**Kick-off memo: 7 m uncrewed surface boat**

Our buyer is an integrator. It equips each boat with survey or patrol gear for one harbour and runs it from shore. Its crews work close to people in the water, over mooring lines and in shallows. We need a 7 m uncrewed boat, 40 a year.

**Work**
- Payload: 400 kg in packs up to 500 x 250 mm, lashed against 4 g
- 20 knots laden; 100 nautical miles at that speed with a fifth of the fuel left; harbour diesel
- Laden draught at most 0.5 m
- Helm hard over to hard over, and ahead to astern, within 3 s each
- Day and night camera view all round, from 15 degrees below the horizon to 80 above

**Limits**
- At most 8.5 m long over everything, 2.55 m wide (road limit) and 2.6 m high from the keel (boathouse doors)
- Dry mass at most 1,700 kg

**The buyer's equipment**
- Eleven antennas on M10 studs, up to 136 mm tall, one of them for the radio stop
- Two flat antennas, 550 x 435 and 480 x 340 mm
- All of it runs on 12 V

**Safety and life**
- Salt water, all year
- Deck to ISO 12215-5 at 5 kPa; people walk on it in port
- Towed home at 20 kN from any side
- One flooded compartment must not sink it
- A radio stop and a deck button must each stop the engine, whatever the computers do
- 4,000 running hours between shaft bearing changes
- The engine must come out without stripping the boat

**Money and shop**
Works cost is to stay under 150,000 euros without the buyer's equipment. All tooling together may cost 80,000 euros, to be written off over the first year. We are a plate and welding shop. Nobody here laminates, and the paint booth won't take a piece as long as the hull.

# The design

## What the brief comes to

I budget 1,300 kg dry. Added up piece by piece, the boat comes to about 1,380 kg, 34 kg of it foam. With 400 kg of payload and 170 kg of fuel it weighs about 1,950 kg, or 19 kN.

- **Power:** a planing hull drags about a fifth of its weight. 4 kN x 10.3 m/s = 41 kW, and at 45% propulsive efficiency the engine must give 92 kW. I take 125 kW at 3,800 rpm.
- **Fuel:** 125 kW x 0.25 l/kWh = 31 l/h. Five hours at full power burn 156 l, so a 200 l tank keeps 22%.
- **Lashing:** 400 kg at 4 g is 15.7 kN. If four of the eight eyes take it, each holds 3.9 kN; I design them for 5 kN.

## A hull without a mould

| Choice | Options | Decision |
|---|---|---|
| Hull | Glass laminate; round-bilge plate; single-curved plate | Hull and deck moulds would eat the tooling money, and nobody here laminates. Round bilges need double-curved plates. Single-curved plates only need rolls. |
| Drive | Propeller under the hull; waterjet | A propeller of about 400 mm under a 380 mm draught makes 780 mm, with open blades near swimmers. The jet adds no draught. |
| Deck | Welded on; bolted on | A welded deck leaves fitters only its openings to work through. A bolted one is fitted out beside the hull. |
| Camera | Tall folding mast; fixed stern arch | The mast needs a hinge and loose cables. The arch also carries most of the antennas and stays under 2.6 m. |

The sides run straight from chine to gunwale. The bottom plates are 5 mm, where ISO 12215-5 asks 3.7 mm between stringers 310 mm apart. The sides are 4 mm, the deck 3 mm and the transom 8 mm.

Bulkheads at 1,500, 3,100 and 4,750 mm from the stem make four compartments. Twelve foam blocks of 0.076 m³ add 0.9 m³ of buoyancy along the sides.

The deck stands on a flat flange with 58 M6 bolts. Each bulkhead ends in a flat cap, and a 40 mm sponge under the deck is squeezed to 27 mm on it. An error of 3 mm either way leaves 25 to 40% squeeze.

## Getting water in and thrust out

The jet moves about 0.32 m³/s. Through the 130 mm outlet that is 24.1 m/s, and I expect about 8 kN of thrust at rest.

- **Shaft torque:** 125 kW / 398 rad/s = 314 N m, against a drive shaft rated at 600 N m.
- **Thrust bearings:** two 7407 B, ahead of the place where the shaft enters the duct. At 9.5 kN the equivalent load is 5.4 kN, and (60/5.4)³ million turns at 3,800 rpm is about 6,000 h. I count on 5,000.
- **Tip gap:** 0.25 mm. The wear ring is of the impeller's steel, so cold water doesn't close the gap. An acetal sleeve keeps the ring off the aluminium housing, and zinc anodes protect the rest.

## Steering and going astern

A nozzle swings 27 degrees each way. Its ram has a 32 mm bore, a 16 mm rod and 70 bar, and pulls 603 mm² x 7 MPa = 4.2 kN. On the 120 mm tiller at full lock that gives 4.2 x 0.12 x cos 27° = 450 N m, of which I count on 400. I estimate the need at 200 N m.

Astern, two scoops split the jet and send it forward under the hull. They take about 14 kN, an estimate. The pivots lie 50 mm under the jet's axis, near the line of that force, so little of it reaches the ram. At the ends of travel the ram gives 4.2 x 0.095 x cos 35° = 330 N m against an estimated 240. Halfway the force is off that line, so the helm holds the engine under 1,700 rpm while the scoops move.

## Seeing and talking

Two 38 mm stainless hoops carry a 3 mm platform. On it stands a pedestal, an 89 mm tube with a plate on top, which lifts the turret by 120 mm to look over the antennas. The turret pans endlessly through a slip ring. Its stepper holds 0.42 N m x 5 = 2.1 N m, and I rate the axis at 1.5. The seal takes 0.5 and acceleration about 0.1. The tilt axis is rated at 1 N m, and its 0.6 kg head, 30 mm off balance, needs 0.2.

## Pieces and processes

| Family | Material | Process | What it asks of the shape |
|---|---|---|---|
| Hull, frames, deck, hatches | 5052-H32 plate | Laser, rolls, brake, welding | Single curves; slots that locate the frames |
| Deck rails | 6063-T6, 40 x 40 x 3 | Sawn, rolled or bent | One radius in each curved rail |
| Arch | 316 tube and sheet | Bent, laser, welded | One bend radius for both hoops |
| Duct, outlet cone, nozzle | A356 | Sand cast, machined | Stock on flanges, draft |
| Stator; impeller | A356; 316 | Investment cast, machined | Stock on bores and tips |
| Pump and bearing housings | 6061-T6 | Turned | Round, bored from one end where possible |
| Seal tracks | 420 stainless | Turned, hardened, ground | Plain rings |
| Turret shell | PA12 | Powder printed | Thin walls; no mould at 40 a year |
| Pivot bushes | Acetal | Turned | Flanged, pressed in |

Engine, rams, hydraulic pumps, bearings, shaft seals, latches, gas struts, fire dampers and the electrics, except two circuit boards, are bought.

## Air, power and the stop chain

Engine and blower draw 0.24 m³/s through at least 415 cm², which is 5.8 m/s. The hoods' mouths look down, and the air climbs a weir before it turns in.

Computer, network, radio, cameras and flat antennas draw about 200 W, or 17 A. Two hydraulic pumps add 50 A at most, and the alternator gives 150 A.

Deck button, radio stop receiver, extinguisher switch and watchdog lie in series, and their chain holds two contactors shut. The drive current passes through both contactors in turn. Opening any of the four cuts the fuel solenoid, pumps and blower. The bilge pumps stay live.

The heavy power cables run to port and most signals to starboard, about 900 mm above the keel, through sealed transits in the bulkheads. Hoses for fuel and hydraulics stay clear of the shaft guard.

## Building it and getting back in

1. Slot frames and stringers together, plate them, then weld in floors and tank.
2. Paint hull and deck on the slip, as the booth is too short for either. Weld and machine the intake on the bench, then bed and screw it in.
3. Fit shaft, pump, nozzle and scoops.
4. Lower the engine and slide it aft onto the drive shaft's spigot.
5. Fit batteries, controls and harness.
6. Lay on the finished deck, drill the flange through its sleeves and bolt it down.

The engine leaves through a bolted patch over an opening of 1,724 x 1,168 mm. A screwed hatch of 1,000 x 500 mm opens on the jet's gear.

## Check against the brief

| Target | Verdict |
|---|---|
| 400 kg, 4 g | To be tested. An eye's foot sees 5,000 N x 22 mm / (100 x 10²/6) = 66 MPa sideways, though welded 5052 yields at about 65, and the 4 mm floor round it bends too. First the foot must be made thicker and the floor's stress worked out |
| Packs 500 x 250 | Met: 308 mm wide and about 600 long, clear of the strut |
| 20 knots; range | To be tested |
| Draught 0.5 m | To be tested; 0.38 m expected |
| Helm in 3 s | Met by calculation: 54 degrees at 23 degrees a second is 2.3 s |
| Ahead to astern in 3 s | To be tested. The scoops take 2.5 s for 70 degrees, but the engine must slow first; if 0.5 s is too short for that, the reverse ram needs more oil flow |
| Camera view | Met by calculation, except close ahead. Travel is -20 to +90 degrees. To see 15 degrees down over a 136 mm antenna 500 mm away, a lens must stand 136 + 500 x tan 15° = 270 mm above the platform. Without the pedestal the lower, thermal one would stand at about 170, and antennas would cross its view from about 8 degrees down; 120 mm more put it at 290. Dead ahead the bow still hides the water from about 11 degrees down. The bow camera shows it by day and night: its daylight and thermal lenses look level and see 40 degrees from top to bottom, so 20 degrees down. They stand 0.8 m above the water and see it only from 0.8 / tan 20° = 2.2 m ahead of them; nearer the bow a swimmer stays hidden. This stays open: a wedge must tilt the bow camera down, and the buyer must be asked how to guard what the rail still hides. Test the raised turret for shake afloat |
| Length, width, height | Met: 7.7 m with the scoops down, 2.2 m, 2.44 m, against 8.5, 2.55 and 2.6 |
| Dry mass 1,700 kg | Met on the sum of about 1,380 kg, though over my own budget; weigh the first boat |
| Buyer's antennas, 12 V | Met: eleven 10.5 mm holes take the M10 studs, one whip serves the radio stop, both flat antennas have their places, and all run on 12 V |
| Salt water | To be tested; the anodes need regular checks. They don't reach the arch's stainless feet on the aluminium deck, which need insulating pads and sleeves, not in the model yet |
| Deck at 5 kPa | Missed on my estimate, and still to be tested. I expect local peaks up to 200 MPa at beam ends and hatch corners, above the plate's yield of 193; beside welds it yields at less than half of that. Brackets at the beam ends and doublers at the corners must bring the peaks down; their size needs a new stress calculation, and they add weight |
| Tow 20 kN | Missed by this sum. The lug sees 20,000 x 44 / (205 x 22²/6) = 53 MPa sideways. Its hole lies 42 mm off the root's middle, and that twist adds 26 MPa of shear: together about 70, too much beside welds. The cheeks must be thicker before the tow is tested |
| One compartment flooded | To be tested, after a calculation of how deep and at what trim the boat floats with the engine room, its longest compartment, full |
| Two stops | Met in the circuit; test both afloat. A single contactor that stuck shut would defeat both, so a second lies in series with it, worked by the same chain. Before every start the helm board opens the chain, and it starts the engine only if the mirror contacts of both contactors report them open |
| Bearings 4,000 h | Ball bearings: met by calculation. Water-lubricated bearing behind the impeller: to be tested |
| Engine removal | Met: with its riser the engine is about 810 x 840 mm, inside the opening of 1,724 x 1,168 |
| Cost and tooling | Not costed. Rolled plate, no hull mould, printed turret shells and bought drives serve them. Before release, parts, hours and the tools for five castings must be priced against 150,000 and 80,000 euros |

One more weak spot is the main hatch. Its front edge spans 1,800 mm between side latches. Even with a 120 mm beam under it, I expect the seal's squeeze to fall from 35% at the latches to about 27% in the middle. It needs a hose test.

The model that follows doesn't yet show the deck's reinforcement, the thicker tow cheeks and lashing feet, the bow camera's wedge or the insulation under the arch's feet. They hold up the model's release.

design.py (build123d, millimetres) builds the pieces and their assembly, and ends with product, the parts list, where each made piece names the folder of its shop programs. Its other words: bodies: what moves as one, the first standing still; joins: how the copies of a body hold; joints: a tree, each at 0 in the pose drawn; stops: copies that meet at the end of a range; loops: pins that close a linkage; couples: gears, screws, belts and cables; cables: drawn only; order: each copy with the way it comes from, and how far; show: about six seconds of the product at work; carries: the load of its use; yearly: how many are made in a year; spec: the ratings, loads, sizes and flows of such a product; drives: what moves each axis; tools: tool points with their payload; balances: it walks, flies, swims or balances. Part 1 of 7:

FILE: design.py
"""Uncrewed surface boat, 7 m: welded aluminium hull, diesel waterjet, camera turret on a stern arch.
x to port, y aft from the stem head, z up from the keel."""

import math
from functools import cache

from build123d import *


# ---- Hull lines
LENGTH, HALF_BEAM = 7000, 1100
ENTRY, BOW_R, APEX = 48, 2900, -50  # the gunwale in plan: heading at the bow, its one radius, where its two straights would cross
SHEER, CHINE = 1025, 310  # underside of the gunwale flange, top of the chine flat
FLARE, RAKE = 120, 750  # how far in and aft of the gunwale the side's foot lies
DEADRISE, FOREFOOT = 18, 0.35  # the bottom's slope, and how far its straight lines lean aft on their way outboard
SIDE_INSET, BOTTOM_INSET, BOTTOM_SHIFT = 52, 245, 600
SIDE_ROLLS, BOTTOM_ROLLS, DECK_ROLLS = (2500, 1600), (1600, 3600, 6400), (3000, 2150, 1450)  # radii of the rolled zones, from the bow
BOTTOM_T, SIDE_T, DECK_T, FRAME_T, TRANSOM_T, KEEL_T, FLANGE_T = 6, 4, 3, 4, 8, 10, 6
PLANK_T = 5  # the two bottom plates: ISO 12215-5 asks 3.7 between stringers 310 apart; chine flat and pad keep BOTTOM_T
TRANSOM = 6950  # inner face of its upright part
TRANSOM_KNEE, TRANSOM_KNUCKLE, TRANSOM_HEAD, TRANSOM_BEND = (TRANSOM, 520), (7070, 690), (6945, SHEER - 3), 16  # (y, z) up its inner face
STEM_HEAD, KEEL_DEPTH, STEM_DEPTH = 22, 65, 120
SPRAY_RAIL, CHINE_LAP, FLANGE_W = 22, 25, 80
EDGE_BREAK = 0.3  # on every free cut edge, and drawn where a hand takes hold; corner seams are welded full and dressed round
SPONSON_TOP, SPONSON_FOOT, SPONSON_END, SPONSON_OUT = (3450, 995), (3750, 464), 4700, 68  # (y, z) of the step's ends
SOLE_TIP, SOLE_KNEE, SOLE_HALF = 5200, 5900, 170  # the flat pad round the intake
EAR_FOOT, FENDER_BOLTS = 715, (750, 880)  # the transom stands out beside the hull from here up
BOW_VENT, BOW_VENT_D, HOOK_AT = (75, 790), 16, (0, 10, 895)
EYE_Z, EYE_ROOT, EYE_AT, EYE_R, EYE_D, EYE_LAP = 785, (-130, 75), (15, 44), 42, 36, 17.9  # the towing lug, measured down the stem and out from it

# ---- Framing
COLLISION, BOW_FRAME, CARGO_END, FRAME_PITCH = 1500, 2250, 3100, 550
FRAMES = [CARGO_END + FRAME_PITCH * k for k in (1, 2)]
ENGINE_ROOM = CARGO_END + 3 * FRAME_PITCH
WEBS = [ENGINE_ROOM + FRAME_PITCH * k for k in (1, 2, 3)]
INNER_X, OUTER_X, STRINGER_T, FLOOR, HALF_LAP, WEB_W = 290, 600, 5, 300, 40, 130
CHINE_SLOT = 6.6  # takes the chine flat at its thickest; the flat lies on the slot's lower edge
LIMBER_D, LIMBER_X, LIMBER_AHEAD = 44, 45, 40  # holes through which bilge water runs to the pumps
LIGHT_D, FLOOR_LIGHTS = 100, [(145, 185)]  # lightening holes in the inner stringers and the frames' floors
WAY_X, WAY_Z, WAY_D = 955, 900, 60  # cable ways: power to port, signals to starboard
FUEL_WAY, FUEL_WAY_D = (-330, 680), 30
LANES = {  # each cable's place in its way, outboard and up, and its diameter
    "power": {"starter": (-12, -12, 14), "return": (4, -14, 14), "reverse pump": (16, -4, 10), "steering pump": (16, 8, 10), "pump bus": (-5, 17, 6), "solenoid": (-19, 3, 6), "engine bus": (-14, 12, 6),
              "bilge": (-2, 1, 6), "aft bilge": (-10.5, 2, 6), "blower": (6, 1, 6), "turret": (5, 17, 7), "fire switch": (-1, 9, 5)},
    "signal": {"stop button": (-12, -8, 5), "deck camera": (-12, 8, 6), "radio": (10, 12, 7), "stop antenna": (-1, 0, 7)},
    "bow": {"bow camera": (8, 0, 6), "foredeck antenna": (-8, 0, 7)},
    "fuel": {"feed": (5, -2, 10), "spill": (-6, -2, 8), "level": (-1, 7.5, 4)},
}
PEAK_PORT = (-170, 900)  # a hand hole into the forepeak
CAP_W, EDGE_SEAL, EDGE_GAP = 50, (30, 40), 27  # each bulkhead ends in a flat cap, flush with the gunwale flange; the deck's sponge, wide and high, is squeezed on it by 25 to 40% over +-3
KERB_H, KERB_DRAIN, LASHING_YS, LASHING_EYE = 60, 20, (1700, 2050, 2400, 2750), (100, 22, 21, 22)  # the eye's foot, the height of its hole, its radius, its hole
TENON_L, TENON_PLAY = 200, 0.3  # under each eye the inner stringer comes up through the cargo floor; it is welded from above and dressed flush

# ---- Deck
RAIL, RAIL_WALL, RAIL_CORNER, NOSE_R, RAIL_BUTT = 40, 3, 4, 120, 2350  # the butt is ground flush
SLEEVE_HOLE = 8.5  # sleeves in the rails take the bolts' pull
RAIL_FOOT = SHEER + FLANGE_T
RAIL_TOP = RAIL_FOOT + RAIL
DECK_INSET, DECK_LEAN, DECK_SWEEP = 33, 0.3, 1.1
FOREDECK, MAIN_DECK = 1153, 1292  # undersides
STEP_FOOT, STEP_TOP, DECK_END, SLOPE_FOOT = 3140, 3320, 6610, 6840
DECK_BEND = 6
BOLT_PITCH, BOLT_FIRST, BOLT_COUNT, STERN_BOLTS = 280, 110, 26, (-875, -525, -175, 175, 525, 875)
DECK_TOP = MAIN_DECK + DECK_T
PEAK_BEAM, FORE_BEAM, HOLD_BEAM, MAIN_BEAM, PATCH_BEAM = 930, 2145, 2700, 3860, 5150  # flanged beams for 5 kPa on deck (ISO 12215-5)
PEAK_SECTION, FORE_SECTION, MAIN_SECTION, BEAM_SNIPE = (70, 30), (100, 40), (120, 45), (70, 20)  # depth and flange; air and the arch's legs pass the snipes
PATCH_HALF, PATCH_Y, PATCH_LAP, PATCH_PITCHES, CARLING_H = 862, (4775, 5943), 30, (9, 7), 100  # the opening that the engine is lifted through
JET_HATCH, JET_HATCH_Y, JET_LAP, JET_PITCHES, JET_RIB = (1000, 500), 6300, 26, (6, 3), (170, 40)  # a flush hatch over the jet; its ribs' x and depth
JET_SEAL_T, JET_SEAL_SET = 3, 2
PORT_Y, PORT_Z, PORT_D, PORT_HOLE, PORT_SCREWS = 5430, 1178, 170, 126, 150
POST_Y, POST_D, POST_WALL, POST_TOP = 5775, 25, 5, 1630
POST_FOOT_D = 160  # a doubler under the post
BOW_CAMERA_Y, CLEAT_X, CLEAT_Y, STOP_AT = 185, 950, 6895, (-650, 6420)
DISH_Y, DISH_Z, DISH_TILT, DISH = 880, 1174, 14.5, (550, 435, 14)
DISH_SCREWS = (200, 60, 375)
INLET_X, INLET_W, INLET_BORE, OUTLET_X, OUTLET_W, BLOWER_D, VENT_UP = -400, 720, (580, 100), 290, 180, 100, 10  # engine air, in the deck's aft slope
HOOD_T, HOOD_Y, HOOD_TOP, HOOD_SKIRT = 2, (6594, 6890), 1382, 1210
WEIR_Y, WEIR_TOP, WEIR_LIP, SCUPPER_D = 6790, 1322, 30, 10  # the air climbs 250 above the stern ledge before it turns in
BATTERY_VENT_YS, BATTERY_VENT_Z, BATTERY_VENT_D, BATTERY_VENT_BORE = (3990, 4550), 1238, 63, 55  # in and out, 24 cm2 each; EN 62485-2 asks 20
TANK_VENT_AT, TANK_VENT_D, VENT_TAIL, SWAN_NECK = (3480, 1150), 20, 25, 1270  # (y, z) on the starboard side; its hose first climbs to the deck

# ---- Hatches, measured from the hinge line
LID_REACH, LID_H, LID_T, LID_GAP = 760, 58, 2.5, 12
SPANS = {"Cargo": 370, "Engine": 820, "Main": 1800}
FORE_HINGE_Z, MAIN_HINGE_Z, ENGINE_HINGE_Z = 1224, 1342, 1328
COAMING_IN, COAMING_T, COAMING_LOW, COAMING_R = 28, 3, -83, 6
SEAL_T, SEAL_W, SEAL_SQUEEZE = 10, 24, 3.5
RIB_IN, LID_BEAM_IN = 56, 45  # from a lid's rim to the ends of its ribs and of its beam
LUG_T, LUG_R, HINGE_IN = 8, 11, 80
STRUT_SHUT, STRUT_STROKE, STRUT_FOOT, STRUT_IN, STRUT_W = 300, 200, (-130, -25), 75, 22
STRUT_PINS = {"Cargo": (-458, 30), "Engine": (-458, 30), "Main": (-428, 30)}  # the main lid opens 100 degrees; the others 86, as four of them stand back to back
LATCH_Z, LATCH_D, LATCH_PITCH = 29, 16, 300
KEEPER_AT, KEEPER_D, KEEPER_L, JAW_REACH, JAW_W = (1, -16), 10, 18, 13.5, 6.5  # the keeper lies under the spindle, 1 past centre

# ---- Arch
HOOP_D, HOOP_WALL, HOOP_BEND, HOOP_X, HOOP_SPLAY, HOOP_TOP_X, HOOP_SUNK = 38, 2, 80, 968, 2.5, 637, 15
FRONT_HOOP, REAR_HOOP = (5985, 23, 1730, 1980), (6540, 7, 1672, 1958)  # foot's y, lean aft, heights of shoulder and top
RUNG_D, RUNGS = 25, (1440, 1608)
FOOT_T, FOOT_IN, FOOT_OUT, FOOT_L, FOOT_BOLTS = 6, 72, 28, 130, [(x, y) for x in (-56, 8) for y in (-48, 48)]
PLATFORM_Z, PLATFORM_T, PLATFORM_HALF, PLATFORM_Y, PLATFORM_LIP = 2023, 3, 535, (6256, 6640), 18
PLATFORM_TAPER, PLATFORM_TAIL = 6470, 320
PEDESTAL = (88.9, 2, 120)  # tube, wall, and height with its plate: the turret's lower lens looks 15 degrees down over the antennas
BEARER_X, TIE_X, BEARER_T = 235, 525, 6
TAIL_D, TAIL_X, TAIL_L, TAIL_DROOP, TAIL_BEND = 32, 525, 360, 27, 100
SCREEN, SCREEN_FROM, SCREEN_LIFT, SCREEN_SCREWS = (480, 340, 24), 30, 26, (215, 60, 300)
WHIPS = [(-500, 6335), (500, 6335), (-500, 6450), (-347, 6345), (347, 6345), (-274, 6305), (274, 6305)]
STOP_WHIP = WHIPS[2]  # the stop receiver's own antenna
STUBS = [(x, y) for y in (6445, 6575) for x in (-280, 280)]
TURRET_Y, RADIO_AT, RADIO = 6400, (-150, 6450), (110, 150, 62)
LOOM_X, LOOM_D = (200, -150, -450), 20  # holes in the rear hoop that take the cables down its legs

# ---- Camera turret, measured from the top of its pedestal
TURRET_D, TURRET_BASE, TURRET_FLOOR, TURRET_BORE, PAN_POSE = 164, 58, 10, 155, 10
TURRET_BOLTS = [(x, y) for x in (-42, 42) for y in (-42, 42)]
TILT_Z, SLOT_HALF, SLOT_FLOOR, ARM_X, COVER_FOOT, SHELL = 210, 41, 127, 52, 80, 2.8
HEAD_R, HEAD_HALF, HEAD_FACE, BEZEL, LENS_Z, LENS_D, LENS_RING = 80.5, 39.5, 62, (66, 92, 4), 22, 24, (31, 3)
# inside it
MODULE, GEAR_TEETH, PINION_TEETH, GEAR_Z, GEAR_W = 0.8, 90, 18, 40, 8
HUB_UNDER, HUB_RIM, HUB_TOP, HUB_BOSS, HUB_LAND = 52, 59, 66, 88, 145
PAN_BEARINGS, POST_SCREWS = (55, 77), [(19, 0), (0, 19), (-19, 0), (0, -19)]
NEMA_17, NEMA_14, STEPPER_SHAFT = (42.3, 40, 31), (35.2, 42, 26), 24  # pan and tilt: square, length, screws' pitch
TILT_MOTOR, MOTOR_WALL, BELT_SET, BELT_X, PULLEYS = (-30, 106), 44, 3, 62.5, (16, 80)  # GT2
HOME_SWITCH, MAGNET, PAN_HOME, TILT_HOME, HOME_GAP = (6, 16), (6, 3), (27, 10), -30, 1.5  # a Hall switch and a magnet mark each axis' zero
LENS_FLATS = 22  # they set each camera level

# ---- Waterjet
JET_Z, IMPELLER_D, TIP_GAP, PUMP_D, RING_D, FLANGE_D, PILOT = 260, 220, 0.25, 250, 234, 294, 4
TIE_BOLTS = [(x, z) for x in (-95, 95) for z in (-95, 95)]
FLANGE_SCREW_R, FLANGE_SCREW_COUNT, FOOT_SCREW_X, INSULATOR_T = 137, 8, 152, 2
DUCT_D, DUCT_WALL, DUCT_DIVE, DUCT_BEND, DUCT_FLANGE, DUCT_NECK = 216, 8, 28, 600, 22, 40
FOOT_Y, FOOT_HALF, FOOT_H, LIP_Y, LIP_R = (6120, 6740), 160, 14, 6672, 70  # the duct's foot on the intake plate
BOSS_FACE, BOSS_D, BOSS_L, BOSS_FLANGE, BOSS_NECK, BOSS_BORE, BOSS_CORE, BOSS_DEPTH = 6348, 140, 64, 28, 90, 80, 56, 22
BOSS_LEAD, BOSS_LEAD_ANGLE = 2.5, 30  # the lead-in for the housing's O-ring
BEARING_BOLTS = [(x, z) for x in (-43, 43) for z in (-43, 43)]
SEAL_SEAT, SEAL_HEAD, SEAL_ROOM = (58, 9), (56, 36), 64  # EN 12756 face seal for a 40 shaft: seat and head, across and long, and their chamber
SEAL_WASHER, SEAL_CLIP = (50, 2.5), (37.5, 1.85)  # DIN 988 support ring; groove for DIN 471
HOUSING_D, HOUSING_L, CAP_T, THRUST = BOSS_D, 94, 24, (35, 100, 25)  # two 7407 B back to back, C = 60 kN each: 5,000 hours under the full 9.5 kN of thrust
CAP_SPIGOT, CAP_GAP, CAP_PLAY = 5, 1, 0.06  # the cap's spigot centres its seal in the bearings' bore and clamps their outer rings; its flange stands clear
GREASE_SEAL, CAP_SEAL, COLLAR_L, SLEEVE_L, CAP_LIP = (50, 68, 8), (55, 72, 8), 20, 26, 3  # DIN 3760 sizes; PTFE lips, good for 25 m/s, run at 10 and 11 on hard, ground tracks
SHAFT_D, SHAFT_FROM, SHAFT_TO, SEAT_D, COUPLING_D, COUPLING_L, COUPLING_BOLTS = 40, 6146, 7135, 34, 104, 92, [(41, 0), (0, 41), (-41, 0), (0, -41)]
KEY, SHAFT_THREAD = (10, 8, 80), (30, 1.5)  # DIN 6885 A: width, height, length
IMPELLER_Y, IMPELLER_L, NUT_SEAT, HUB_D, BLADES, BLADE_WRAP = 6930, 124, 104, 90, 3, 110
PUMP_END, STATOR_L, VANES, VANE_T, CUTLESS = 7060, 80, 7, 6, (25, 38, 70)
CUTLESS_PRESS, JOURNAL_PLAY = 0.09, 0.25  # the press closes the bearing's bore by as much, which leaves 0.16 for the water
CONE_Y, CONE_FLANGE, OUTLET_D, CONE_WALL, STEER_Y = PUMP_END + STATOR_L, 14, 130, 8, 7310
NOZZLE_MOUTH, NOZZLE_COLLAR, NOZZLE_EXIT, NOZZLE_FLAT, NOZZLE_L = 200, 232, 140, 113, (15, 25, 125)  # ahead of its pivot, collar and exit aft of it
EAR_T, BUSH_FLANGE, LINK_T, LINK_W, LINK_PIN, LINK_THREAD = 12, 4, 8, 30, 12, 10
FORK_GAP, FORK_JAW, FORK_BASE, FORK_THROAT = 13, 12, 20, 30  # tiller and horn hold their link's pin on both sides; the link floats 2.5 each way
SHIM_T, SPOT_FACE, BUSH_PLAY = 2, (44, 1), 0.35  # shims, 0 to 4 to suit, take up the weldments' widths; the press closes a bush by 0.08
NOZZLE_PIVOT, DEFLECTOR_PIVOT = (16, 12, 20), (25, 20, 30)  # shoulder, thread, the bush's seat
STEER_RANGE, TILLER, TILLER_TOP = 27, 120, 122
PIVOT_DROP = 50  # under the jet's axis, where the line of the water's 14 kN on the lowered deflector passes
REVERSE_RANGE, REVERSE_AT, HORN, ARM_IN, ARM_T, ARM_ROOT, ARM_EYE = 70, (7370, JET_Z - PIVOT_DROP), 95, 130, 20, 100, 36
SPLITTER, SCOOP_R, SCOOP_TURN, SCOOP_TILT, SCOOP_SPAN = 200, 130, (20, 150), 10, (-135, 88)  # aft of the pivots; the water's heading in and out; under and over the jet's axis
CHEEK_T, ROOF_T, ROOF_LAND, END_FLOAT = 20, 8, 8, 0.3
RAM_NOSE, RAM_STROKE, RAM_ROD, RAM_PIN = 36, 110, 16, 7020  # the pin's y with the rod in
CHEEK_X = ARM_IN + ARM_T + SHIM_T + BUSH_FLANGE + END_FLOAT
RAMS = [(TILLER, JET_Z + TILLER_TOP + FORK_GAP / 2), (-CHEEK_X - CHEEK_T - FORK_GAP / 2, REVERSE_AT[1] + 88)]  # steering, reverse
HULL_ANODE = (520, 290)
TAIL_STUMP, TAIL_CONE, TAIL_SCREWS = 12, 75, [(-26, 0), (26, 0)]  # the stator's tail cone is an anode
GRATE_ANODE, GRATE_ANODE_AT, GRATE_ANODE_SCREWS = (110, 24, 10), (20, 14), (-30, 30)  # one on each outer bar, inside the duct
GRATE, GRATE_BOLTS = (560, 284), [(x, y) for x in (-126, 126) for y in (6354, 6494)]
GRATE_XS, GRATE_T, GRATE_DEPTH, GRATE_TAB, GRATE_RAMP = (22, 66), 8, 36, 14, 24  # bars on edge: 60 MPa with the intake blocked

# ---- Engine and systems
ENGINE_Y, FLYWHEEL_Y, MOUNTS_Y, BED_T, MOUNT_SPAN, ENGINE_FEET = 4960, 5740, (5060, 5600), 12, 42, 392
FLYWHEEL_BOLTS = [(x, z) for x in (-60, 60) for z in (-60, 60)]
SPIGOT_D, SPIGOT_L, SPIGOT_PLAY = 80, 4, 0.04  # the drive shaft is centred in the flywheel and on the coupling hub's rim
GUARD_Y, GUARD_R, GUARD_T, GUARD_SCREWS = (5704, 6270), 186, 2, [(298, y) for y in (5950, 6200)]
SEA_COCK, SEA_COCK_D, EXHAUST_AT, EXHAUST_D = (430, 5760), 42, (-440, 430), 90  # the sea cock stands under the port engine hatch
RISER_TOP, EXHAUST_FALL, LOCK_INLET = 1000, 300, (-180, 304)  # the engine's riser stands higher than the water lock's gooseneck
SHELF_Y, SHELF_X, WATER_LOCK_Y, PUMPS_AT = (5900, 6640), 620, 6250, [(450, 6070), (450, 6500)]
TANK, TANK_Y, FILLER_AT, SENDER_AT = (900, 750, 310), 3525, (-330, 3470), (-330, 3780)  # 200 litres
BREATHER_AT, BREATHER = (-390, 3250), (16, 1.5, 50)  # at the forward end, where the air gathers under way; ISO 10088 asks a bore of 11
TANK_T, TANK_END_T, BAFFLE_PITCH = 3, 4, 185  # under 60 MPa at the 20 kPa test
BATTERY, BATTERY_Y, BATTERY_XS, BATTERY_BOLT = (172, 330, 220), 4230, (-172, 0, 172), 262.5  # group 31
PANEL_Z, PANEL_W, PANEL_D = 760, 1000, 330
CASE, CASE_AT, BOBBIN_H = (400, 250, 100), (-230, 4590), 20
BILGE_PUMPS, BILGE_OUT_Z, BILGE_OUT_D = (2990, 4612, 4850), 1115, 26
AFT_PUMP, AFT_OUTLET_X = (150, 6840), 240  # by the transom, where the water gathers under way
FOAM_X, FOAM_TOP = 700, 830
HELM_BOARD, HELM_CORNER, BOARD_T = (130, 90), 3, 1.6


def sin(a):
    return math.sin(math.radians(a))


def cos(a):
    return math.cos(math.radians(a))


def tan(a):
    return math.tan(math.radians(a))


SHOULDER = APEX + HALF_BEAM / tan(ENTRY) + BOW_R * tan(ENTRY / 2)  # where the gunwale becomes parallel
FAR = 15000


def across(y):
    """The upright plane across the boat at y: its axes are x and z, and it faces forward."""
    return Plane((0, y, 0), x_dir=(1, 0, 0), z_dir=(0, -1, 0))


def rounded_outline(corners, radii):
    """A polygon with the corners from the second on rounded by radii."""
    with BuildSketch() as sketch:
        Polygon(*corners, align=None)
        for corner, radius in zip(corners[1:], radii):
            if radius:
                fillet(sketch.vertices().sort_by_distance((*corner, 0))[0], radius)
    face = sketch.face()
    return face if face.normal_at().Z > 0 else -face


def rolled_body(inset, shift, z, way, radii):
    """The port half of a body whose side is straight along way, so that it can be rolled from flat plate. At height z it follows the gunwale's curve, inset and shifted aft."""
    step = ENTRY / len(radii)
    reach = (BOW_R - inset) / cos(step / 2)
    corners = [Vector(HALF_BEAM - BOW_R + reach * cos(a), SHOULDER + shift - reach * sin(a), z) for a in (ENTRY - step * (k + 0.5) for k in range(len(radii)))]
    ahead = corners[0] - Vector(sin(ENTRY), cos(ENTRY), 0) * 2000
    plane = Plane((0, 0, z), z_dir=way)
    flat = [plane.to_local_coords(p) for p in (ahead, *corners, Vector(HALF_BEAM - inset, 10000, z), Vector(ahead.X, 10000, z))]
    with BuildPart() as body:
        with BuildSketch(plane):
            add(rounded_outline([(p.X, p.Y) for p in flat], radii))
        extrude(amount=FAR, both=True)
        split(bisect_by=Plane.YZ)
    return body.part


def trimmed(body, profile, radii=(), from_x=0):
    """What lies of a body inside a side profile (y, z), outboard of from_x."""
    with BuildPart() as part:
        with BuildSketch(Plane.YZ.offset(from_x)):
            add(rounded_outline(profile, radii))
        extrude(amount=2 * HALF_BEAM)
        add(body, mode=Mode.INTERSECT)
    return part.part


@cache
def side_body(out=0):
    return rolled_body(SIDE_INSET - out, 0, SHEER, (-FLARE, RAKE, CHINE - SHEER), SIDE_ROLLS)


@cache
def bottom_body(out=0):
    return rolled_body(BOTTOM_INSET - out, BOTTOM_SHIFT, CHINE - BOTTOM_T, (1, FOREFOOT, tan(DEADRISE)), BOTTOM_ROLLS)


@cache
def deck_body(out=0):
    return rolled_body(DECK_INSET - out, 0, RAIL_TOP, (-DECK_LEAN, DECK_SWEEP, 1), DECK_ROLLS)


def outboard(body):
    """The faces of a half body that look to port."""
    return Shell([face for face in body.faces() if face.normal_at().X > 0.01])


def slice_of(body, plane):
    """The section of a body, as a face for a sketch on that plane."""
    face = plane.to_local_coords(body.intersect(Face.make_rect(2 * FAR, 2 * FAR, plane)).faces()[0])
    return face if face.normal_at().Z > 0 else -face


def box_from(x0, x1, y0, y1, mode=Mode.ADD):
    """A rectangle in the open sketch, by its edges."""
    with Locations(((x0 + x1) / 2, (y0 + y1) / 2)):
        Rectangle(abs(x1 - x0), abs(y1 - y0), mode=mode)


KEEL_X = KEEL_T / 2
BOTTOM_TOP = CHINE - BOTTOM_T
TRANSOM_LINE = [(TRANSOM, -50), TRANSOM_KNEE, TRANSOM_KNUCKLE, TRANSOM_HEAD]
TRANSOM_RADII = (TRANSOM_BEND + TRANSOM_T, TRANSOM_BEND)


def bottom_z(x):
    """Height of the bottom's inner face in the parallel body."""
    return BOTTOM_TOP - (HALF_BEAM - BOTTOM_INSET - x) * tan(DEADRISE)


def side_x(z):
    """Half breadth of the side's inner face in the parallel body."""
    return HALF_BEAM - SIDE_INSET - FLARE * (SHEER - z) / (SHEER - CHINE)


@cache
def bow_vents():
    x, z = BOW_VENT
    point, out = min(side_body().find_intersection_points(Axis((x, 0, z), (0, 1, 0))), key=lambda hit: hit[0].Y)
    return [Plane((side * point.X, point.Y, point.Z), z_dir=(side * out.X, out.Y, out.Z)).offset(SIDE_T).location for side in (1, -1)]


@cache
def make_side_plate():
    lift = (2.4, 0.7)  # root gap over the chine flat, forward and aft
    profile = [(TRANSOM - 0.6, CHINE + lift[1]), *((y - 0.6, z) for y, z in TRANSOM_LINE[1:3]), (TRANSOM_HEAD[0] - 1.2, SHEER), (-100, SHEER), (-100, CHINE + lift[0]), (1200, CHINE + lift[0]), (3000, CHINE + lift[1])]
    skin = outboard(trimmed(side_body(), profile, TRANSOM_RADII, KEEL_X - 0.03))
    with BuildPart() as plate:
        add(Solid.thicken(skin, SIDE_T))
        with Locations(bow_vents()[0]):
            Hole(BOW_VENT_D / 2 + 0.2, SIDE_T + 1)
    return plate.part


@cache
def bottom_plate():
    sole = bottom_z(SOLE_HALF)
    profile = [(0, BOTTOM_TOP), (0, -50), (SOLE_TIP, -50), (SOLE_TIP, bottom_z(KEEL_X)), (SOLE_KNEE, sole), (TRANSOM, sole), (TRANSOM, BOTTOM_TOP)]
    skin = outboard(trimmed(bottom_body(), profile, (), KEEL_X))
    with BuildPart() as plate:
        add(Solid.thicken(skin, PLANK_T))
    return plate.part


SEA_COCK_PLACE = Location((*SEA_COCK, bottom_z(SEA_COCK[0])), (0, -DEADRISE, 0))


def make_bottom_plate():
    with BuildPart() as plate:
        add(bottom_plate())
        with Locations(SEA_COCK_PLACE):
            Hole(SEA_COCK_D / 2 + 0.25, PLANK_T + 1)
    return plate.part


def make_side_plate_starboard():
    return mirror(make_side_plate(), Plane.YZ)


def make_bottom_plate_starboard():
    return mirror(bottom_plate(), Plane.YZ)


def flat_plate(corners, t):
    """A plate through corners in space; its thickness lies on the side from which they run anticlockwise."""
    a, b, c = (Vector(p) for p in corners[:3])
    plane = Plane(a, x_dir=b - a, z_dir=(b - a).cross(c - b))
    with BuildPart() as plate:
        with BuildSketch(plane):
            add(rounded_outline([tuple(plane.to_local_coords(Vector(p)))[:2] for p in corners], ()))
        extrude(amount=t)
    return plate.part


def both_sides(piece):
    """A flat port piece, and the same one turned over to starboard."""
    middle = Plane(piece.center(CenterOf.MASS), z_dir=max(piece.faces().filter_by(GeomType.PLANE), key=lambda f: f.area).normal_at())
    flip = lambda v: Vector(-v.X, v.Y, v.Z)
    return [Location() * piece, Plane(flip(middle.origin), x_dir=flip(middle.x_dir), z_dir=-flip(middle.z_dir)).location * middle.location.inverse() * piece]


def holes(places, d):
    """Round holes in the open sketch."""
    with Locations(*places):
        Circle(d / 2, mode=Mode.SUBTRACT)


def paired(places):
    return [(side * x, y) for x, y in places for side in (1, -1)]


@cache
def stem_and_keel():
    """Stem and keel in one bar, which stands proud of the plating."""
    plane = Plane.YZ.offset(KEEL_X)
    with BuildSketch() as rabbet:
        add(slice_of(side_body(), plane))
        add(slice_of(bottom_body(), plane), mode=Mode.INTERSECT)
    proud = bottom_z(KEEL_X)
    with BuildPart() as bar:
        with BuildSketch(Plane.YZ):
            add(Pos(0, -proud) * rabbet.sketch)
            add(Pos(STEM_DEPTH - KEEL_DEPTH, KEEL_DEPTH - proud) * rabbet.sketch, mode=Mode.SUBTRACT)
            box_from(STEM_HEAD, SOLE_TIP, -1, CHINE + 300, Mode.INTERSECT)
            add(stem_top(proud))
        extrude(amount=KEEL_X, both=True)
    return bar.part


def stem_top(proud):
    """The stem above the part that the bottom's lines govern."""
    with BuildSketch() as top:
        add(Pos(0, -proud) * slice_of(side_body(), Plane.YZ.offset(KEEL_X)))
        add(Pos(STEM_DEPTH - KEEL_DEPTH, KEEL_DEPTH - proud) * slice_of(side_body(), Plane.YZ.offset(KEEL_X)), mode=Mode.SUBTRACT)
        box_from(STEM_HEAD, COLLISION, CHINE + 300, SHEER, Mode.INTERSECT)
    return top.sketch


def stem_place(z):
    """On the stem's front edge at about that height: x runs down the stem, y points out of the boat."""
    edge = stem_and_keel().faces().filter_by(GeomType.PLANE).filter_by(lambda f: f.normal_at().Y < -0.3 and f.normal_at().Z < -0.3).sort_by(SortBy.AREA)[-1]
    down = Vector(1, 0, 0).cross(edge.normal_at())
    down *= -math.copysign(1, down.Z)
    return Plane(edge.center() + down * (z - edge.center().Z) / down.Z, x_dir=down, z_dir=down.cross(edge.normal_at())).location


def bent(corners, radius, d, wall=0):
    """Rod or tube along a path with rounded corners."""
    with BuildPart() as part:
        with BuildLine() as path:
            FilletPolyline(*corners, radius=radius)
        with BuildSketch(Plane(corners[0], z_dir=Vector(corners[1]) - Vector(corners[0]))):
            Circle(d / 2)
            if wall:
                Circle(d / 2 - wall, mode=Mode.SUBTRACT)
        sweep(path=path.wire())
    return part.part


def towing_lug():
    with BuildSketch() as outline:
        add(eye_outline([(x, 0) for x in EYE_ROOT], EYE_AT, EYE_R))
        box_from(*EYE_ROOT, -EYE_LAP, 0)
        holes([EYE_AT], EYE_D)
    return outline.sketch


def make_keel_bar():
    with BuildPart() as bar:
        add(stem_and_keel())
        with BuildSketch(Plane(stem_place(EYE_Z))):
            add(towing_lug())
        extrude(amount=KEEL_X, both=True)
    return bar.part


def make_stem_eye():
    """One of two cheeks on the stem's lug, welded all round and to the side plate: together they bear 20 kN of tow from any side."""
    with BuildPart() as cheek:
        extrude(towing_lug(), amount=BOTTOM_T, dir=(0, 0, 1))
    return cheek.part


def sponson_x(z):
    """Half breadth of the sponson plate's inner face."""
    return side_x(z) + SIDE_T + 0.1 + (SPONSON_OUT - DECK_T) * (SPONSON_TOP[1] - z) / (SPONSON_TOP[1] - SPONSON_FOOT[1])


def long_edges(strip):
    """Of a level strip along the hull, above and below; its two ends are left out."""
    rims = [edge for face in strip.faces().filter_by(Axis.Z) for edge in face.outer_wire().edges()]
    box = strip.bounding_box()
    return [edge for edge in rims if edge.center().X > box.min.X + 1 and edge.center().Y < box.max.Y - 1]


def make_chine_flat(as_cut=False):
    """Joins bottom and side, and stands out as a spray rail."""
    with BuildPart() as flat:
        with BuildSketch(Plane.XY.offset(BOTTOM_TOP)):
            add(slice_of(side_body(SPRAY_RAIL + SIDE_T), Plane.XY.offset(CHINE)))
            wide = sponson_x(CHINE) + DECK_T + 8
            Polygon((side_x(CHINE), SPONSON_END - 400), (wide, SPONSON_END - 50), (wide, TRANSOM), (side_x(CHINE), TRANSOM), align=None)
            add(slice_of(bottom_body(-CHINE_LAP), Plane.XY.offset(BOTTOM_TOP)), mode=Mode.SUBTRACT)
            box_from(KEEL_X, HALF_BEAM, 0, TRANSOM, Mode.INTERSECT)
        extrude(amount=BOTTOM_T)
        if not as_cut:
            chamfer(long_edges(flat.part), EDGE_BREAK)
    return flat.part


def make_sponson_plate():
    (knee_y, knee_z), (knuckle_y, knuckle_z), (head_y, head_z) = TRANSOM_LINE[1:]
    top_y = head_y + (knuckle_y - head_y) * (head_z - SPONSON_TOP[1]) / (head_z - knuckle_z)
    outline = [SPONSON_TOP, SPONSON_FOOT, (SPONSON_END, CHINE + 0.2), (TRANSOM - 0.3, CHINE + 0.2), (knee_y - 0.3, knee_z), (knuckle_y - 0.3, knuckle_z), (top_y - 0.3, SPONSON_TOP[1])]
    lean = Vector(sponson_x(1) - sponson_x(0), 0, 1)
    plane = Plane((sponson_x(0), 0, 0), x_dir=(0, 1, 0), z_dir=(1, 0, -lean.X))
    with BuildPart() as plate:
        with BuildSketch(plane):
            add(rounded_outline([(y, z * lean.length) for y, z in outline], (0, 0, 0, *TRANSOM_RADII)))
        extrude(amount=DECK_T)
    return plate.part


def make_sponson_step():
    """The wedge that faces forward."""
    (y0, z0), (y1, z1), tip = SPONSON_TOP, SPONSON_FOOT, 0.06
    y, z = y0 + (y1 - y0) * tip, z0 + (z1 - z0) * tip
    return flat_plate([(side_x(z) + SIDE_T + 0.1, y, z), (side_x(z1) + SIDE_T + 0.1, y1, z1), (sponson_x(z1), y1, z1), (sponson_x(z), y, z)], DECK_T)


def make_sponson_sole():
    (y, z), end = SPONSON_FOOT, CHINE + 0.05
    return flat_plate([(side_x(z) + SIDE_T + 0.6, y, z), (sponson_x(z), y, z), (sponson_x(end), SPONSON_END, end), (side_x(end) + SIDE_T + 0.6, SPONSON_END, end)], DECK_T)


SOLE = bottom_z(SOLE_HALF)


def make_pad_plate():
    """Leads the keel into the flat round the intake."""
    tip, end = bottom_z(KEEL_X), SOLE_KNEE - 0.5
    return flat_plate([(KEEL_X, SOLE_TIP, tip), (-KEEL_X, SOLE_TIP, tip), (0.1 - SOLE_HALF, end, SOLE - 0.04), (SOLE_HALF - 0.1, end, SOLE - 0.04)], BOTTOM_T)


def make_intake_plate():
    with BuildPart() as plate:
        with BuildSketch(Plane.XY.offset(SOLE)):
            box_from(-SOLE_HALF, SOLE_HALF, SOLE_KNEE, TRANSOM)
            with Locations((0, MOUTH_Y)):
                SlotOverall(*(size + 2 for size in GRATE), rotation=90, mode=Mode.SUBTRACT)
        extrude(amount=-BOTTOM_T)
        with Locations(*(Location((x, y, SOLE - BOTTOM_T), (180, 0, 0)) for x, y in FOOT_SCREWS)):
            CounterSinkHole(3.3, FOOT_SINK / 2, BOTTOM_T, 90)
    return plate.part


def transom_edges(plate):
    """Those that stand free: along the foot of its aft face, and round both ears. Between them its sides lie in the sponsons' corner welds."""
    aft = plate.faces().filter_by(Axis.Y).sort_by(Axis.Y)[-1]
    foot = [edge for edge in aft.edges() if edge.center().Z < CHINE]
    return foot + [edge for edge in plate.edges() if abs(edge.center().X) > sponson_x(EAR_FOOT) + 2 * DECK_T and edge.length > 2 * TRANSOM_T]


def make_transom(as_cut=False):
    edge = lambda z: sponson_x(z) + DECK_T
    half = [(SOLE_HALF + 1, SOLE - BOTTOM_T), (HALF_BEAM - BOTTOM_INSET + 20, BOTTOM_TOP), (edge(CHINE), BOTTOM_TOP), (edge(EAR_FOOT), EAR_FOOT), (HALF_BEAM, EAR_FOOT), (HALF_BEAM, SHEER)]
    with BuildPart() as prism:
        with BuildSketch(across(LENGTH + 500)):
            Polygon(*half, *((-x, z) for x, z in half[::-1]), align=None)
        extrude(amount=1500)
    body = trimmed(prism.part, [*TRANSOM_LINE, (SOLE_KNEE, TRANSOM_HEAD[1]), (SOLE_KNEE, -50)], TRANSOM_RADII, -HALF_BEAM)
    with BuildPart() as transom:
        add(Solid.thicken(Shell([face for face in body.faces() if face.normal_at().Y > 0.3]), TRANSOM_T))
        if not as_cut:
            chamfer(transom_edges(transom.part), EDGE_BREAK)
        with BuildSketch(across(TRANSOM)):
            with Locations((0, JET_Z)):
                for x, z in TIE_BOLTS[:2]:
                    SlotCenterPoint((0, 0), (x, z), 11)
            for places, d in (([(0, JET_Z)], PUMP_D + 1), (RAMS, RAM_NOSE + 0.5), ([EXHAUST_AT], EXHAUST_D + 0.5), ([(x, JET_Z + z) for x, z in FLANGE_SCREWS], 9)):
                with Locations(*places):
                    Circle(d / 2)
        extrude(amount=-TRANSOM_T, mode=Mode.SUBTRACT)
        with Locations(*(fender_place(side) * Pos(0, y) for side in (1, -1) for y in FENDER_HOLES)):
            Cylinder(4.5, 4 * TRANSOM_T, mode=Mode.SUBTRACT)
        with Locations(on_transom(AFT_OUTLET_X)):
            Hole(BILGE_OUT_D / 2 + 0.2, TRANSOM_T + 1)
    return transom.part


FENDER_HOLES = [z - sum(FENDER_BOLTS) / 2 for z in FENDER_BOLTS]


def on_transom(x):
    """On the aft face of its upper slope, at the fenders' height."""
    low, high = Vector(0, *TRANSOM_KNUCKLE), Vector(0, *TRANSOM_HEAD)
    out = (high - low).normalized().cross(Vector(1, 0, 0))
    middle = low + (high - low) * (sum(FENDER_BOLTS) / 2 - low.Z) / (high.Z - low.Z)
    return Plane(middle + out * TRANSOM_T + Vector(x, 0, 0), x_dir=(-1, 0, 0), z_dir=out).location


def fender_place(side):
    return on_transom(side * (HALF_BEAM - 24))


def make_fender():
    """A length of rubber D fender."""
    with BuildPart() as fender:
        with BuildSketch(Plane.XZ) as section:
            box_from(-22, 22, 0, 24)
            fillet(section.vertices().group_by(Axis.Y)[-1], 12)
        extrude(amount=100, both=True)
        with Locations(*((0, y, 24) for y in FENDER_HOLES)):
            CounterBoreHole(4.5, 9, 12)
    return fender.part


def gunwale_x(y, inset):
    return HALF_BEAM - BOW_R + math.sqrt((BOW_R - inset) ** 2 - max(SHOULDER - y, 0) ** 2)


def gunwale_plan(inset):
    """The deck's outline in plan, inset from the gunwale."""
    corner = (HALF_BEAM - inset, SHOULDER - (BOW_R - inset) * tan(ENTRY / 2))
    corners = [(HALF_BEAM - inset, LENGTH), corner, (0, APEX + inset / sin(ENTRY)), (-corner[0], corner[1]), (inset - HALF_BEAM, LENGTH)]
    return rounded_outline(corners, (BOW_R - inset, 0 if inset else NOSE_R + RAIL / 2, BOW_R - inset))


def gunwale_bolts():
    """Along the port rail, from the bow."""
    radius, places = BOW_R - RAIL / 2, []
    for k in range(BOLT_COUNT):
        left = math.radians(ENTRY) * radius - BOLT_FIRST - k * BOLT_PITCH
        turn = max(left, 0) / radius
        places.append((HALF_BEAM - BOW_R + radius * math.cos(turn), SHOULDER - radius * math.sin(turn) - min(left, 0)))
    return places


DECK_BOLTS = paired(gunwale_bolts()) + [(x, LENGTH - RAIL / 2) for x in STERN_BOLTS]
DECK_HOLE = 6.6  # the hull's flanges are drilled through the rails' sleeves, with the finished deck laid on


def inside_flange():
    """The room inboard of the port gunwale flange, in plan."""
    return rounded_outline([(HALF_BEAM - FLANGE_W, FAR), (HALF_BEAM - FLANGE_W, SHOULDER - (BOW_R - FLANGE_W) * tan(ENTRY / 2)), (-1000, APEX + FLANGE_W / sin(ENTRY) - 1000 / tan(ENTRY)), (-1000, FAR)], (BOW_R - FLANGE_W,))


def make_gunwale_flange(as_cut=False):
    with BuildPart() as flange:
        with BuildSketch(Plane.XY.offset(SHEER)):
            add(gunwale_plan(0))
            add(inside_flange(), mode=Mode.SUBTRACT)
            box_from(0, HALF_BEAM + 1, APEX, LENGTH, Mode.INTERSECT)
            holes(gunwale_bolts(), DECK_HOLE)
        extrude(amount=FLANGE_T)
        if not as_cut:
            chamfer(long_edges(flange.part), EDGE_BREAK)
    return flange.part


def make_transom_flange():
    with BuildPart() as flange:
        with BuildSketch(Plane.XY.offset(SHEER)):
            box_from(FLANGE_W - HALF_BEAM, HALF_BEAM - FLANGE_W, LENGTH - FLANGE_W, LENGTH)
            holes([(x, LENGTH - RAIL / 2) for x in STERN_BOLTS], DECK_HOLE)
        extrude(amount=FLANGE_T)
    return flange.part


# ---- Framing
def clipped(face, low, high, wide=HALF_BEAM):
    with BuildSketch() as band:
        add(face)
        box_from(0, wide, low, high, Mode.INTERSECT)
    return band.sketch


def half_section(y, closed=False):
    """The port half of the room inside the plating at y, notched for chine flat, keel and stringers; closed, up to a bulkhead's cap."""
    plane = across(y)
    with BuildSketch() as half:
        add(clipped(slice_of(bottom_body(), plane), 0, BOTTOM_TOP))
        box_from(0, clipped(slice_of(bottom_body(-CHINE_LAP - 1), plane), 0, BOTTOM_TOP).bounding_box().max.X, BOTTOM_TOP, BOTTOM_TOP + CHINE_SLOT)
        add(clipped(slice_of(side_body(), plane), BOTTOM_TOP + CHINE_SLOT, SHEER))
        if closed:
            box_from(0, gunwale_x(y, FLANGE_W + 0.15), SHEER, RAIL_FOOT - FRAME_T)
        if y < SOLE_TIP:
            box_from(-1, KEEL_X + 0.1, -1, slice_of(stem_and_keel(), plane).bounding_box().max.Y + 0.1, Mode.SUBTRACT)
        for x, start in ((INNER_X, COLLISION), (OUTER_X, BOW_FRAME)):
            if y > start:
                box_from(x - STRINGER_T / 2 - 0.15, x + STRINGER_T / 2 + 0.15, 0, FLOOR - HALF_LAP, Mode.SUBTRACT)
    return half.sketch


def frame_opening(y):
    """What is cut out of half a frame, above its floor and inboard of its web."""
    side = lambda z: clipped(slice_of(side_body(), across(y)), CHINE, z).bounding_box().max.X - WEB_W
    foot = min(OUTER_X + 40, side(CHINE + 1) - 120)
    return rounded_outline([(-10, FLOOR), (foot, FLOOR), (side(480), 480), (side(SHEER), SHEER + 10), (-10, SHEER + 10)], (40, 120))


def bilge_z(x, y):
    return min(place.Z for place, _ in bottom_body().find_intersection_points(Axis((x, y, 0), (0, 0, 1))))


def way_x(y):
    return round(WAY_X - (HALF_BEAM - gunwale_x(y - 150, 0)) * 1.1)


def framing(y, closed=False, ways=(), from_x=None, sides=(1, -1)):
    """A closed bulkhead, an open frame, or its web outboard of from_x."""
    with BuildPart() as frame:
        with BuildSketch(across(y)) as half:
            add(half_section(y, closed))
            if not closed:
                add(frame_opening(y), mode=Mode.SUBTRACT)
                holes([(LIMBER_X, bilge_z(LIMBER_X, y))], LIMBER_D)
            if from_x:
                box_from(from_x, HALF_BEAM, 0, SHEER, Mode.INTERSECT)
            else:
                mirror(about=Plane.YZ)
            holes([(side * way_x(y), WAY_Z) for side in sides], WAY_D)
            for place, d in ways:
                holes([place], d)
        extrude(amount=-FRAME_T)
    return frame.part


def make_collision_bulkhead():
    return framing(COLLISION, True, [(PEAK_PORT, PORT_HOLE), *(((PEAK_PORT[0] + x, PEAK_PORT[1] + z), 3.3) for x, z in PORT_HOLES)], sides=(-1,))


def make_bow_frame():
    return framing(BOW_FRAME)


def make_cargo_bulkhead():
    return framing(CARGO_END, True)


def make_frame():
    return framing(FRAMES[0], ways=[(place, LIGHT_D) for place in paired(FLOOR_LIGHTS)])


def make_engine_bulkhead():
    return framing(ENGINE_ROOM, True, [(FUEL_WAY, FUEL_WAY_D), *((place, 3.3) for place in FILTER_SCREWS), *((place, 6.6) for place in EXTINGUISHER_BOLTS)])


def make_web():
    return framing(WEBS[0], from_x=INNER_X + STRINGER_T / 2, sides=(1,))


def bulkhead_cap(y):
    """Lies between the gunwale flanges and flush with them, so that the deck lands on one plane wherever it comes to lie."""
    middle = y + FRAME_T / 2
    with BuildPart() as cap:
        with BuildSketch(Plane.XY.offset(RAIL_FOOT)):
            box_from(0, HALF_BEAM, middle - CAP_W / 2, middle + CAP_W / 2)
            add(inside_flange(), mode=Mode.INTERSECT)
            mirror(about=Plane.YZ)
        extrude(amount=-FRAME_T)
    return cap.part


def make_collision_cap():
    return bulkhead_cap(COLLISION)


def make_bulkhead_cap():
    return bulkhead_cap(CARGO_END)


def seal_ends(y):
    """(x, y) of the port corners of a bulkhead's sponge, which presses on the deck's rails."""
    return [(gunwale_x(edge, RAIL - 2), edge) for edge in (y + (FRAME_T + side * EDGE_SEAL[0]) / 2 for side in (-1, 1))]


def edge_seal(y):
    """Sponge under the deck's head of a bulkhead, drawn free."""
    port = seal_ends(y)
    with BuildPart() as seal:
        with BuildSketch(Plane.XY.offset(RAIL_FOOT + EDGE_GAP)):
            Polygon(*port, *((-x, edge) for x, edge in port[::-1]), align=None)
        extrude(amount=-EDGE_SEAL[1])
    return seal.part


def make_collision_bulkhead_seal():
    return edge_seal(COLLISION)


def make_bulkhead_seal():
    return edge_seal(CARGO_END)


def stringer(x, start, laps, lights=(), tenons=()):
    plane = Plane.YZ.offset(x + STRINGER_T / 2)
    with BuildPart() as plate:
        with BuildSketch(plane):
            add(slice_of(bottom_body(), plane))
            box_from(start + FRAME_T, TRANSOM, 0, FLOOR, Mode.INTERSECT)
            for y in laps:
                box_from(y - 0.15, y + FRAME_T + 0.15, FLOOR - HALF_LAP, FLOOR + 1, Mode.SUBTRACT)
            holes([(y - LIMBER_AHEAD, bilge_z(x, y - LIMBER_AHEAD)) for y in sorted({*laps, *WEBS, TRANSOM})], LIMBER_D)
            for y in lights:
                holes([(y, (bottom_z(x) + FLOOR) / 2)], LIGHT_D)
            for y in tenons:
                box_from(y - TENON_L / 2, y + TENON_L / 2, FLOOR, FLOOR + FRAME_T)
        extrude(amount=-STRINGER_T)
    return plate.part


def make_inner_stringer():
    lights = [y + FRAME_PITCH * k / 3 for y in (CARGO_END, *FRAMES, *WEBS[1:]) for k in (1, 2)]  # none under the engine
    return stringer(INNER_X, COLLISION, [BOW_FRAME, CARGO_END, *FRAMES, ENGINE_ROOM], lights, LASHING_YS)


def make_outer_stringer():
    return stringer(OUTER_X, BOW_FRAME, [CARGO_END, *FRAMES, ENGINE_ROOM, *WEBS])


# ---- Deck: a weldment of its own, bedded and bolted on the hull's flange
def rail_section(plane):
    with BuildSketch(plane) as section:
        RectangleRounded(RAIL, RAIL, RAIL_CORNER)
        RectangleRounded(RAIL - 2 * RAIL_WALL, RAIL - 2 * RAIL_WALL, RAIL_CORNER - RAIL_WALL, mode=Mode.SUBTRACT)
    return section.sketch


RAIL_Z, RAIL_R = RAIL_FOOT + RAIL / 2, BOW_R - RAIL / 2

RAIL_START = Vector(HALF_BEAM - BOW_R + RAIL_R * cos(ENTRY), SHOULDER - RAIL_R * sin(ENTRY), RAIL_Z)
RAIL_HEADING = Vector(sin(ENTRY), cos(ENTRY), 0)
NOSE_PATH = [RAIL_START, Vector(0, APEX + RAIL / 2 / sin(ENTRY), RAIL_Z), Vector(-RAIL_START.X, RAIL_START.Y, RAIL_Z)]


def make_bow_rail():
    with BuildPart() as rail:
        with BuildLine() as path:
            bow = TangentArc(RAIL_START, (HALF_BEAM - RAIL / 2, SHOULDER, RAIL_Z), tangent=RAIL_HEADING)
            Line(bow @ 1, (HALF_BEAM - RAIL / 2, RAIL_BUTT, RAIL_Z))
        sweep(rail_section(Plane(RAIL_START, x_dir=(0, 0, 1), z_dir=RAIL_HEADING)), path.wire())
        through([(x, y) for x, y in gunwale_bolts() if y < RAIL_BUTT], SLEEVE_HOLE)
    return rail.part


def make_gunwale_rail():
    with BuildPart() as rail:
        extrude(rail_section(Plane((HALF_BEAM - RAIL / 2, RAIL_BUTT, RAIL_Z), z_dir=(0, 1, 0))), amount=LENGTH - RAIL_BUTT)
        through([(x, y) for x, y in gunwale_bolts() if y > RAIL_BUTT], SLEEVE_HOLE)
    return rail.part


RAIL_OVER = Pos(0, 0, RAIL_Z) * Rot(0, 180, 0) * Pos(0, 0, -RAIL_Z)


def make_nose_rail():
    with BuildPart() as rail:
        with BuildLine() as path:
            FilletPolyline(*NOSE_PATH, radius=NOSE_R)
        sweep(rail_section(Plane(RAIL_START, x_dir=(0, 0, 1), z_dir=RAIL_HEADING)), path.wire())
    return rail.part


def make_stern_rail():
    with BuildPart() as rail:
        extrude(rail_section(Plane.YZ), amount=HALF_BEAM - RAIL, both=True)
        with Locations(*((x, 0, 0) for x in STERN_BOLTS)):
            Cylinder(SLEEVE_HOLE / 2, 2 * RAIL, mode=Mode.SUBTRACT)
    return rail.part


def make_rail_plug():
    with BuildPart() as plug:
        with BuildSketch():
            RectangleRounded(RAIL, RAIL, RAIL_CORNER)
        extrude(amount=3)
        with BuildSketch():
            RectangleRounded(RAIL - 2 * RAIL_WALL + 0.1, RAIL - 2 * RAIL_WALL + 0.1, RAIL_CORNER - RAIL_WALL + 0.05)  # its ribs are drawn smooth
        extrude(amount=-12)
    return plug.part


DECK_PROFILE = [(STEP_FOOT, FOREDECK), (STEP_TOP, MAIN_DECK), (DECK_END, MAIN_DECK), (SLOPE_FOOT, RAIL_TOP), (-500, RAIL_TOP), (-500, FOREDECK)]


@cache
def deck_skin():
    """The port half of the room under the deck plates."""
    return trimmed(deck_body(), DECK_PROFILE, (DECK_BEND, DECK_BEND))


def deck_x(z):
    return HALF_BEAM - DECK_INSET - DECK_LEAN * (z - RAIL_TOP)


PORT_PLACE = Plane((deck_x(PORT_Z), PORT_Y, PORT_Z), x_dir=(0, 1, 0), z_dir=(1, 0, DECK_LEAN)).offset(DECK_T).location
PORT_HOLES = [(PORT_SCREWS / 2 * cos(a), PORT_SCREWS / 2 * sin(a)) for a in range(45, 360, 90)]


def on_starboard(y, z):
    """On the outer face of the raised deck's side: z points out, y down."""
    return Plane((-deck_x(z), y, z), x_dir=(0, 1, 0), z_dir=(-1, 0, DECK_LEAN)).offset(DECK_T).location


BILGE_OUTLETS = [on_starboard(y, BILGE_OUT_Z) for y in BILGE_PUMPS]
BATTERY_VENTS, TANK_VENT = [on_starboard(y, BATTERY_VENT_Z) for y in BATTERY_VENT_YS], on_starboard(*TANK_VENT_AT)


def make_deck_side_starboard():
    with BuildPart() as plate:
        add(Solid.thicken(outboard(deck_skin()), DECK_T).mirror(Plane.YZ))
        for places, d in ((BILGE_OUTLETS, BILGE_OUT_D), (BATTERY_VENTS, BATTERY_VENT_D), ([TANK_VENT], TANK_VENT_D)):
            with Locations(*places):
                Hole(d / 2 + 0.2, DECK_T)
    return plate.part


def make_deck_side():
    with BuildPart() as plate:
        add(Solid.thicken(outboard(deck_skin()), DECK_T))
        with BuildSketch(Plane(PORT_PLACE)):
            Circle(PORT_HOLE / 2)
            with Locations(*PORT_HOLES):
                Circle(1.65)
        extrude(amount=-DECK_T, mode=Mode.SUBTRACT)
    return plate.part


# name, kind and place of each hatch: x along its hinge, the lid toward -y
HATCHES = [
    ("bow", "Cargo", Location((-LID_REACH / 2 - LID_GAP, 1825, FORE_HINGE_Z), (0, 0, 90))),
    ("port cargo", "Cargo", Location((58, 2465, FORE_HINGE_Z), (0, 0, 90))),
    ("starboard cargo", "Cargo", Location((-58, 2465, FORE_HINGE_Z), (0, 0, -90))),
    ("main", "Main", Location((0, 4655, MAIN_HINGE_Z))),
    ("port engine", "Engine", Location((112, 5555, ENGINE_HINGE_Z), (0, 0, 90))),
    ("starboard engine", "Engine", Location((-112, 5555, ENGINE_HINGE_Z), (0, 0, -90))),
]
LID_MIDDLE = -LID_GAP - LID_REACH / 2


def hatch_openings(kinds):
    """Cuts the openings for the coamings from the open sketch."""
    for _, kind, place in HATCHES:
        if kind in kinds:
            with Locations(Pos(0, 0, -place.position.Z) * place * Pos(0, LID_MIDDLE)):
                RectangleRounded(SPANS[kind] - 2 * COAMING_IN + 0.2, LID_REACH - 2 * COAMING_IN + 0.2, COAMING_R + COAMING_T, mode=Mode.SUBTRACT)


BOW_CAMERA_H, BOW_CAMERA_SEAT, BOW_CAMERA_LEAD, BOW_CAMERA_PLUG = 44, 38, (0, BOW_CAMERA_Y + 8), 16
BOW_CAMERA_SCREWS = [(x, BOW_CAMERA_LEAD[1]) for x in (-30, 30)]
DISH_GLAND = (-120, 1240)


def make_foredeck():
    with BuildPart() as plate:
        with BuildSketch(Plane.XY.offset(FOREDECK)):
            add(slice_of(deck_body(), Plane.XY.offset(FOREDECK)))
            box_from(0, HALF_BEAM, 0, STEP_FOOT - 1.9, Mode.INTERSECT)
            mirror(about=Plane.YZ)
            hatch_openings(["Cargo"])
            holes(BOW_CAMERA_SCREWS, 5.5)
            holes([BOW_CAMERA_LEAD], BOW_CAMERA_PLUG)
            holes([DISH_GLAND], 16.2)
        extrude(amount=DECK_T)
    return plate.part


def hoop_point(hoop, z, x=None):
    """On the port half of a hoop's centre line, at height z."""
    return Vector(HOOP_X - (z - DECK_TOP) * tan(HOOP_SPLAY) if x is None else x, hoop[0] + (z - DECK_TOP) * tan(hoop[1]), z)


FEET = [(side, hoop[0]) for hoop in (FRONT_HOOP, REAR_HOOP) for side in (1, -1)]
ARCH_BOLTS = [(side * (HOOP_X + x), foot + y) for side, foot in FEET for x, y in FOOT_BOLTS]
LEG_SLOT, LEG_WAY = (HOOP_D + 11, HOOP_D + 0.7), (HOOP_D + 16, HOOP_D + 4)
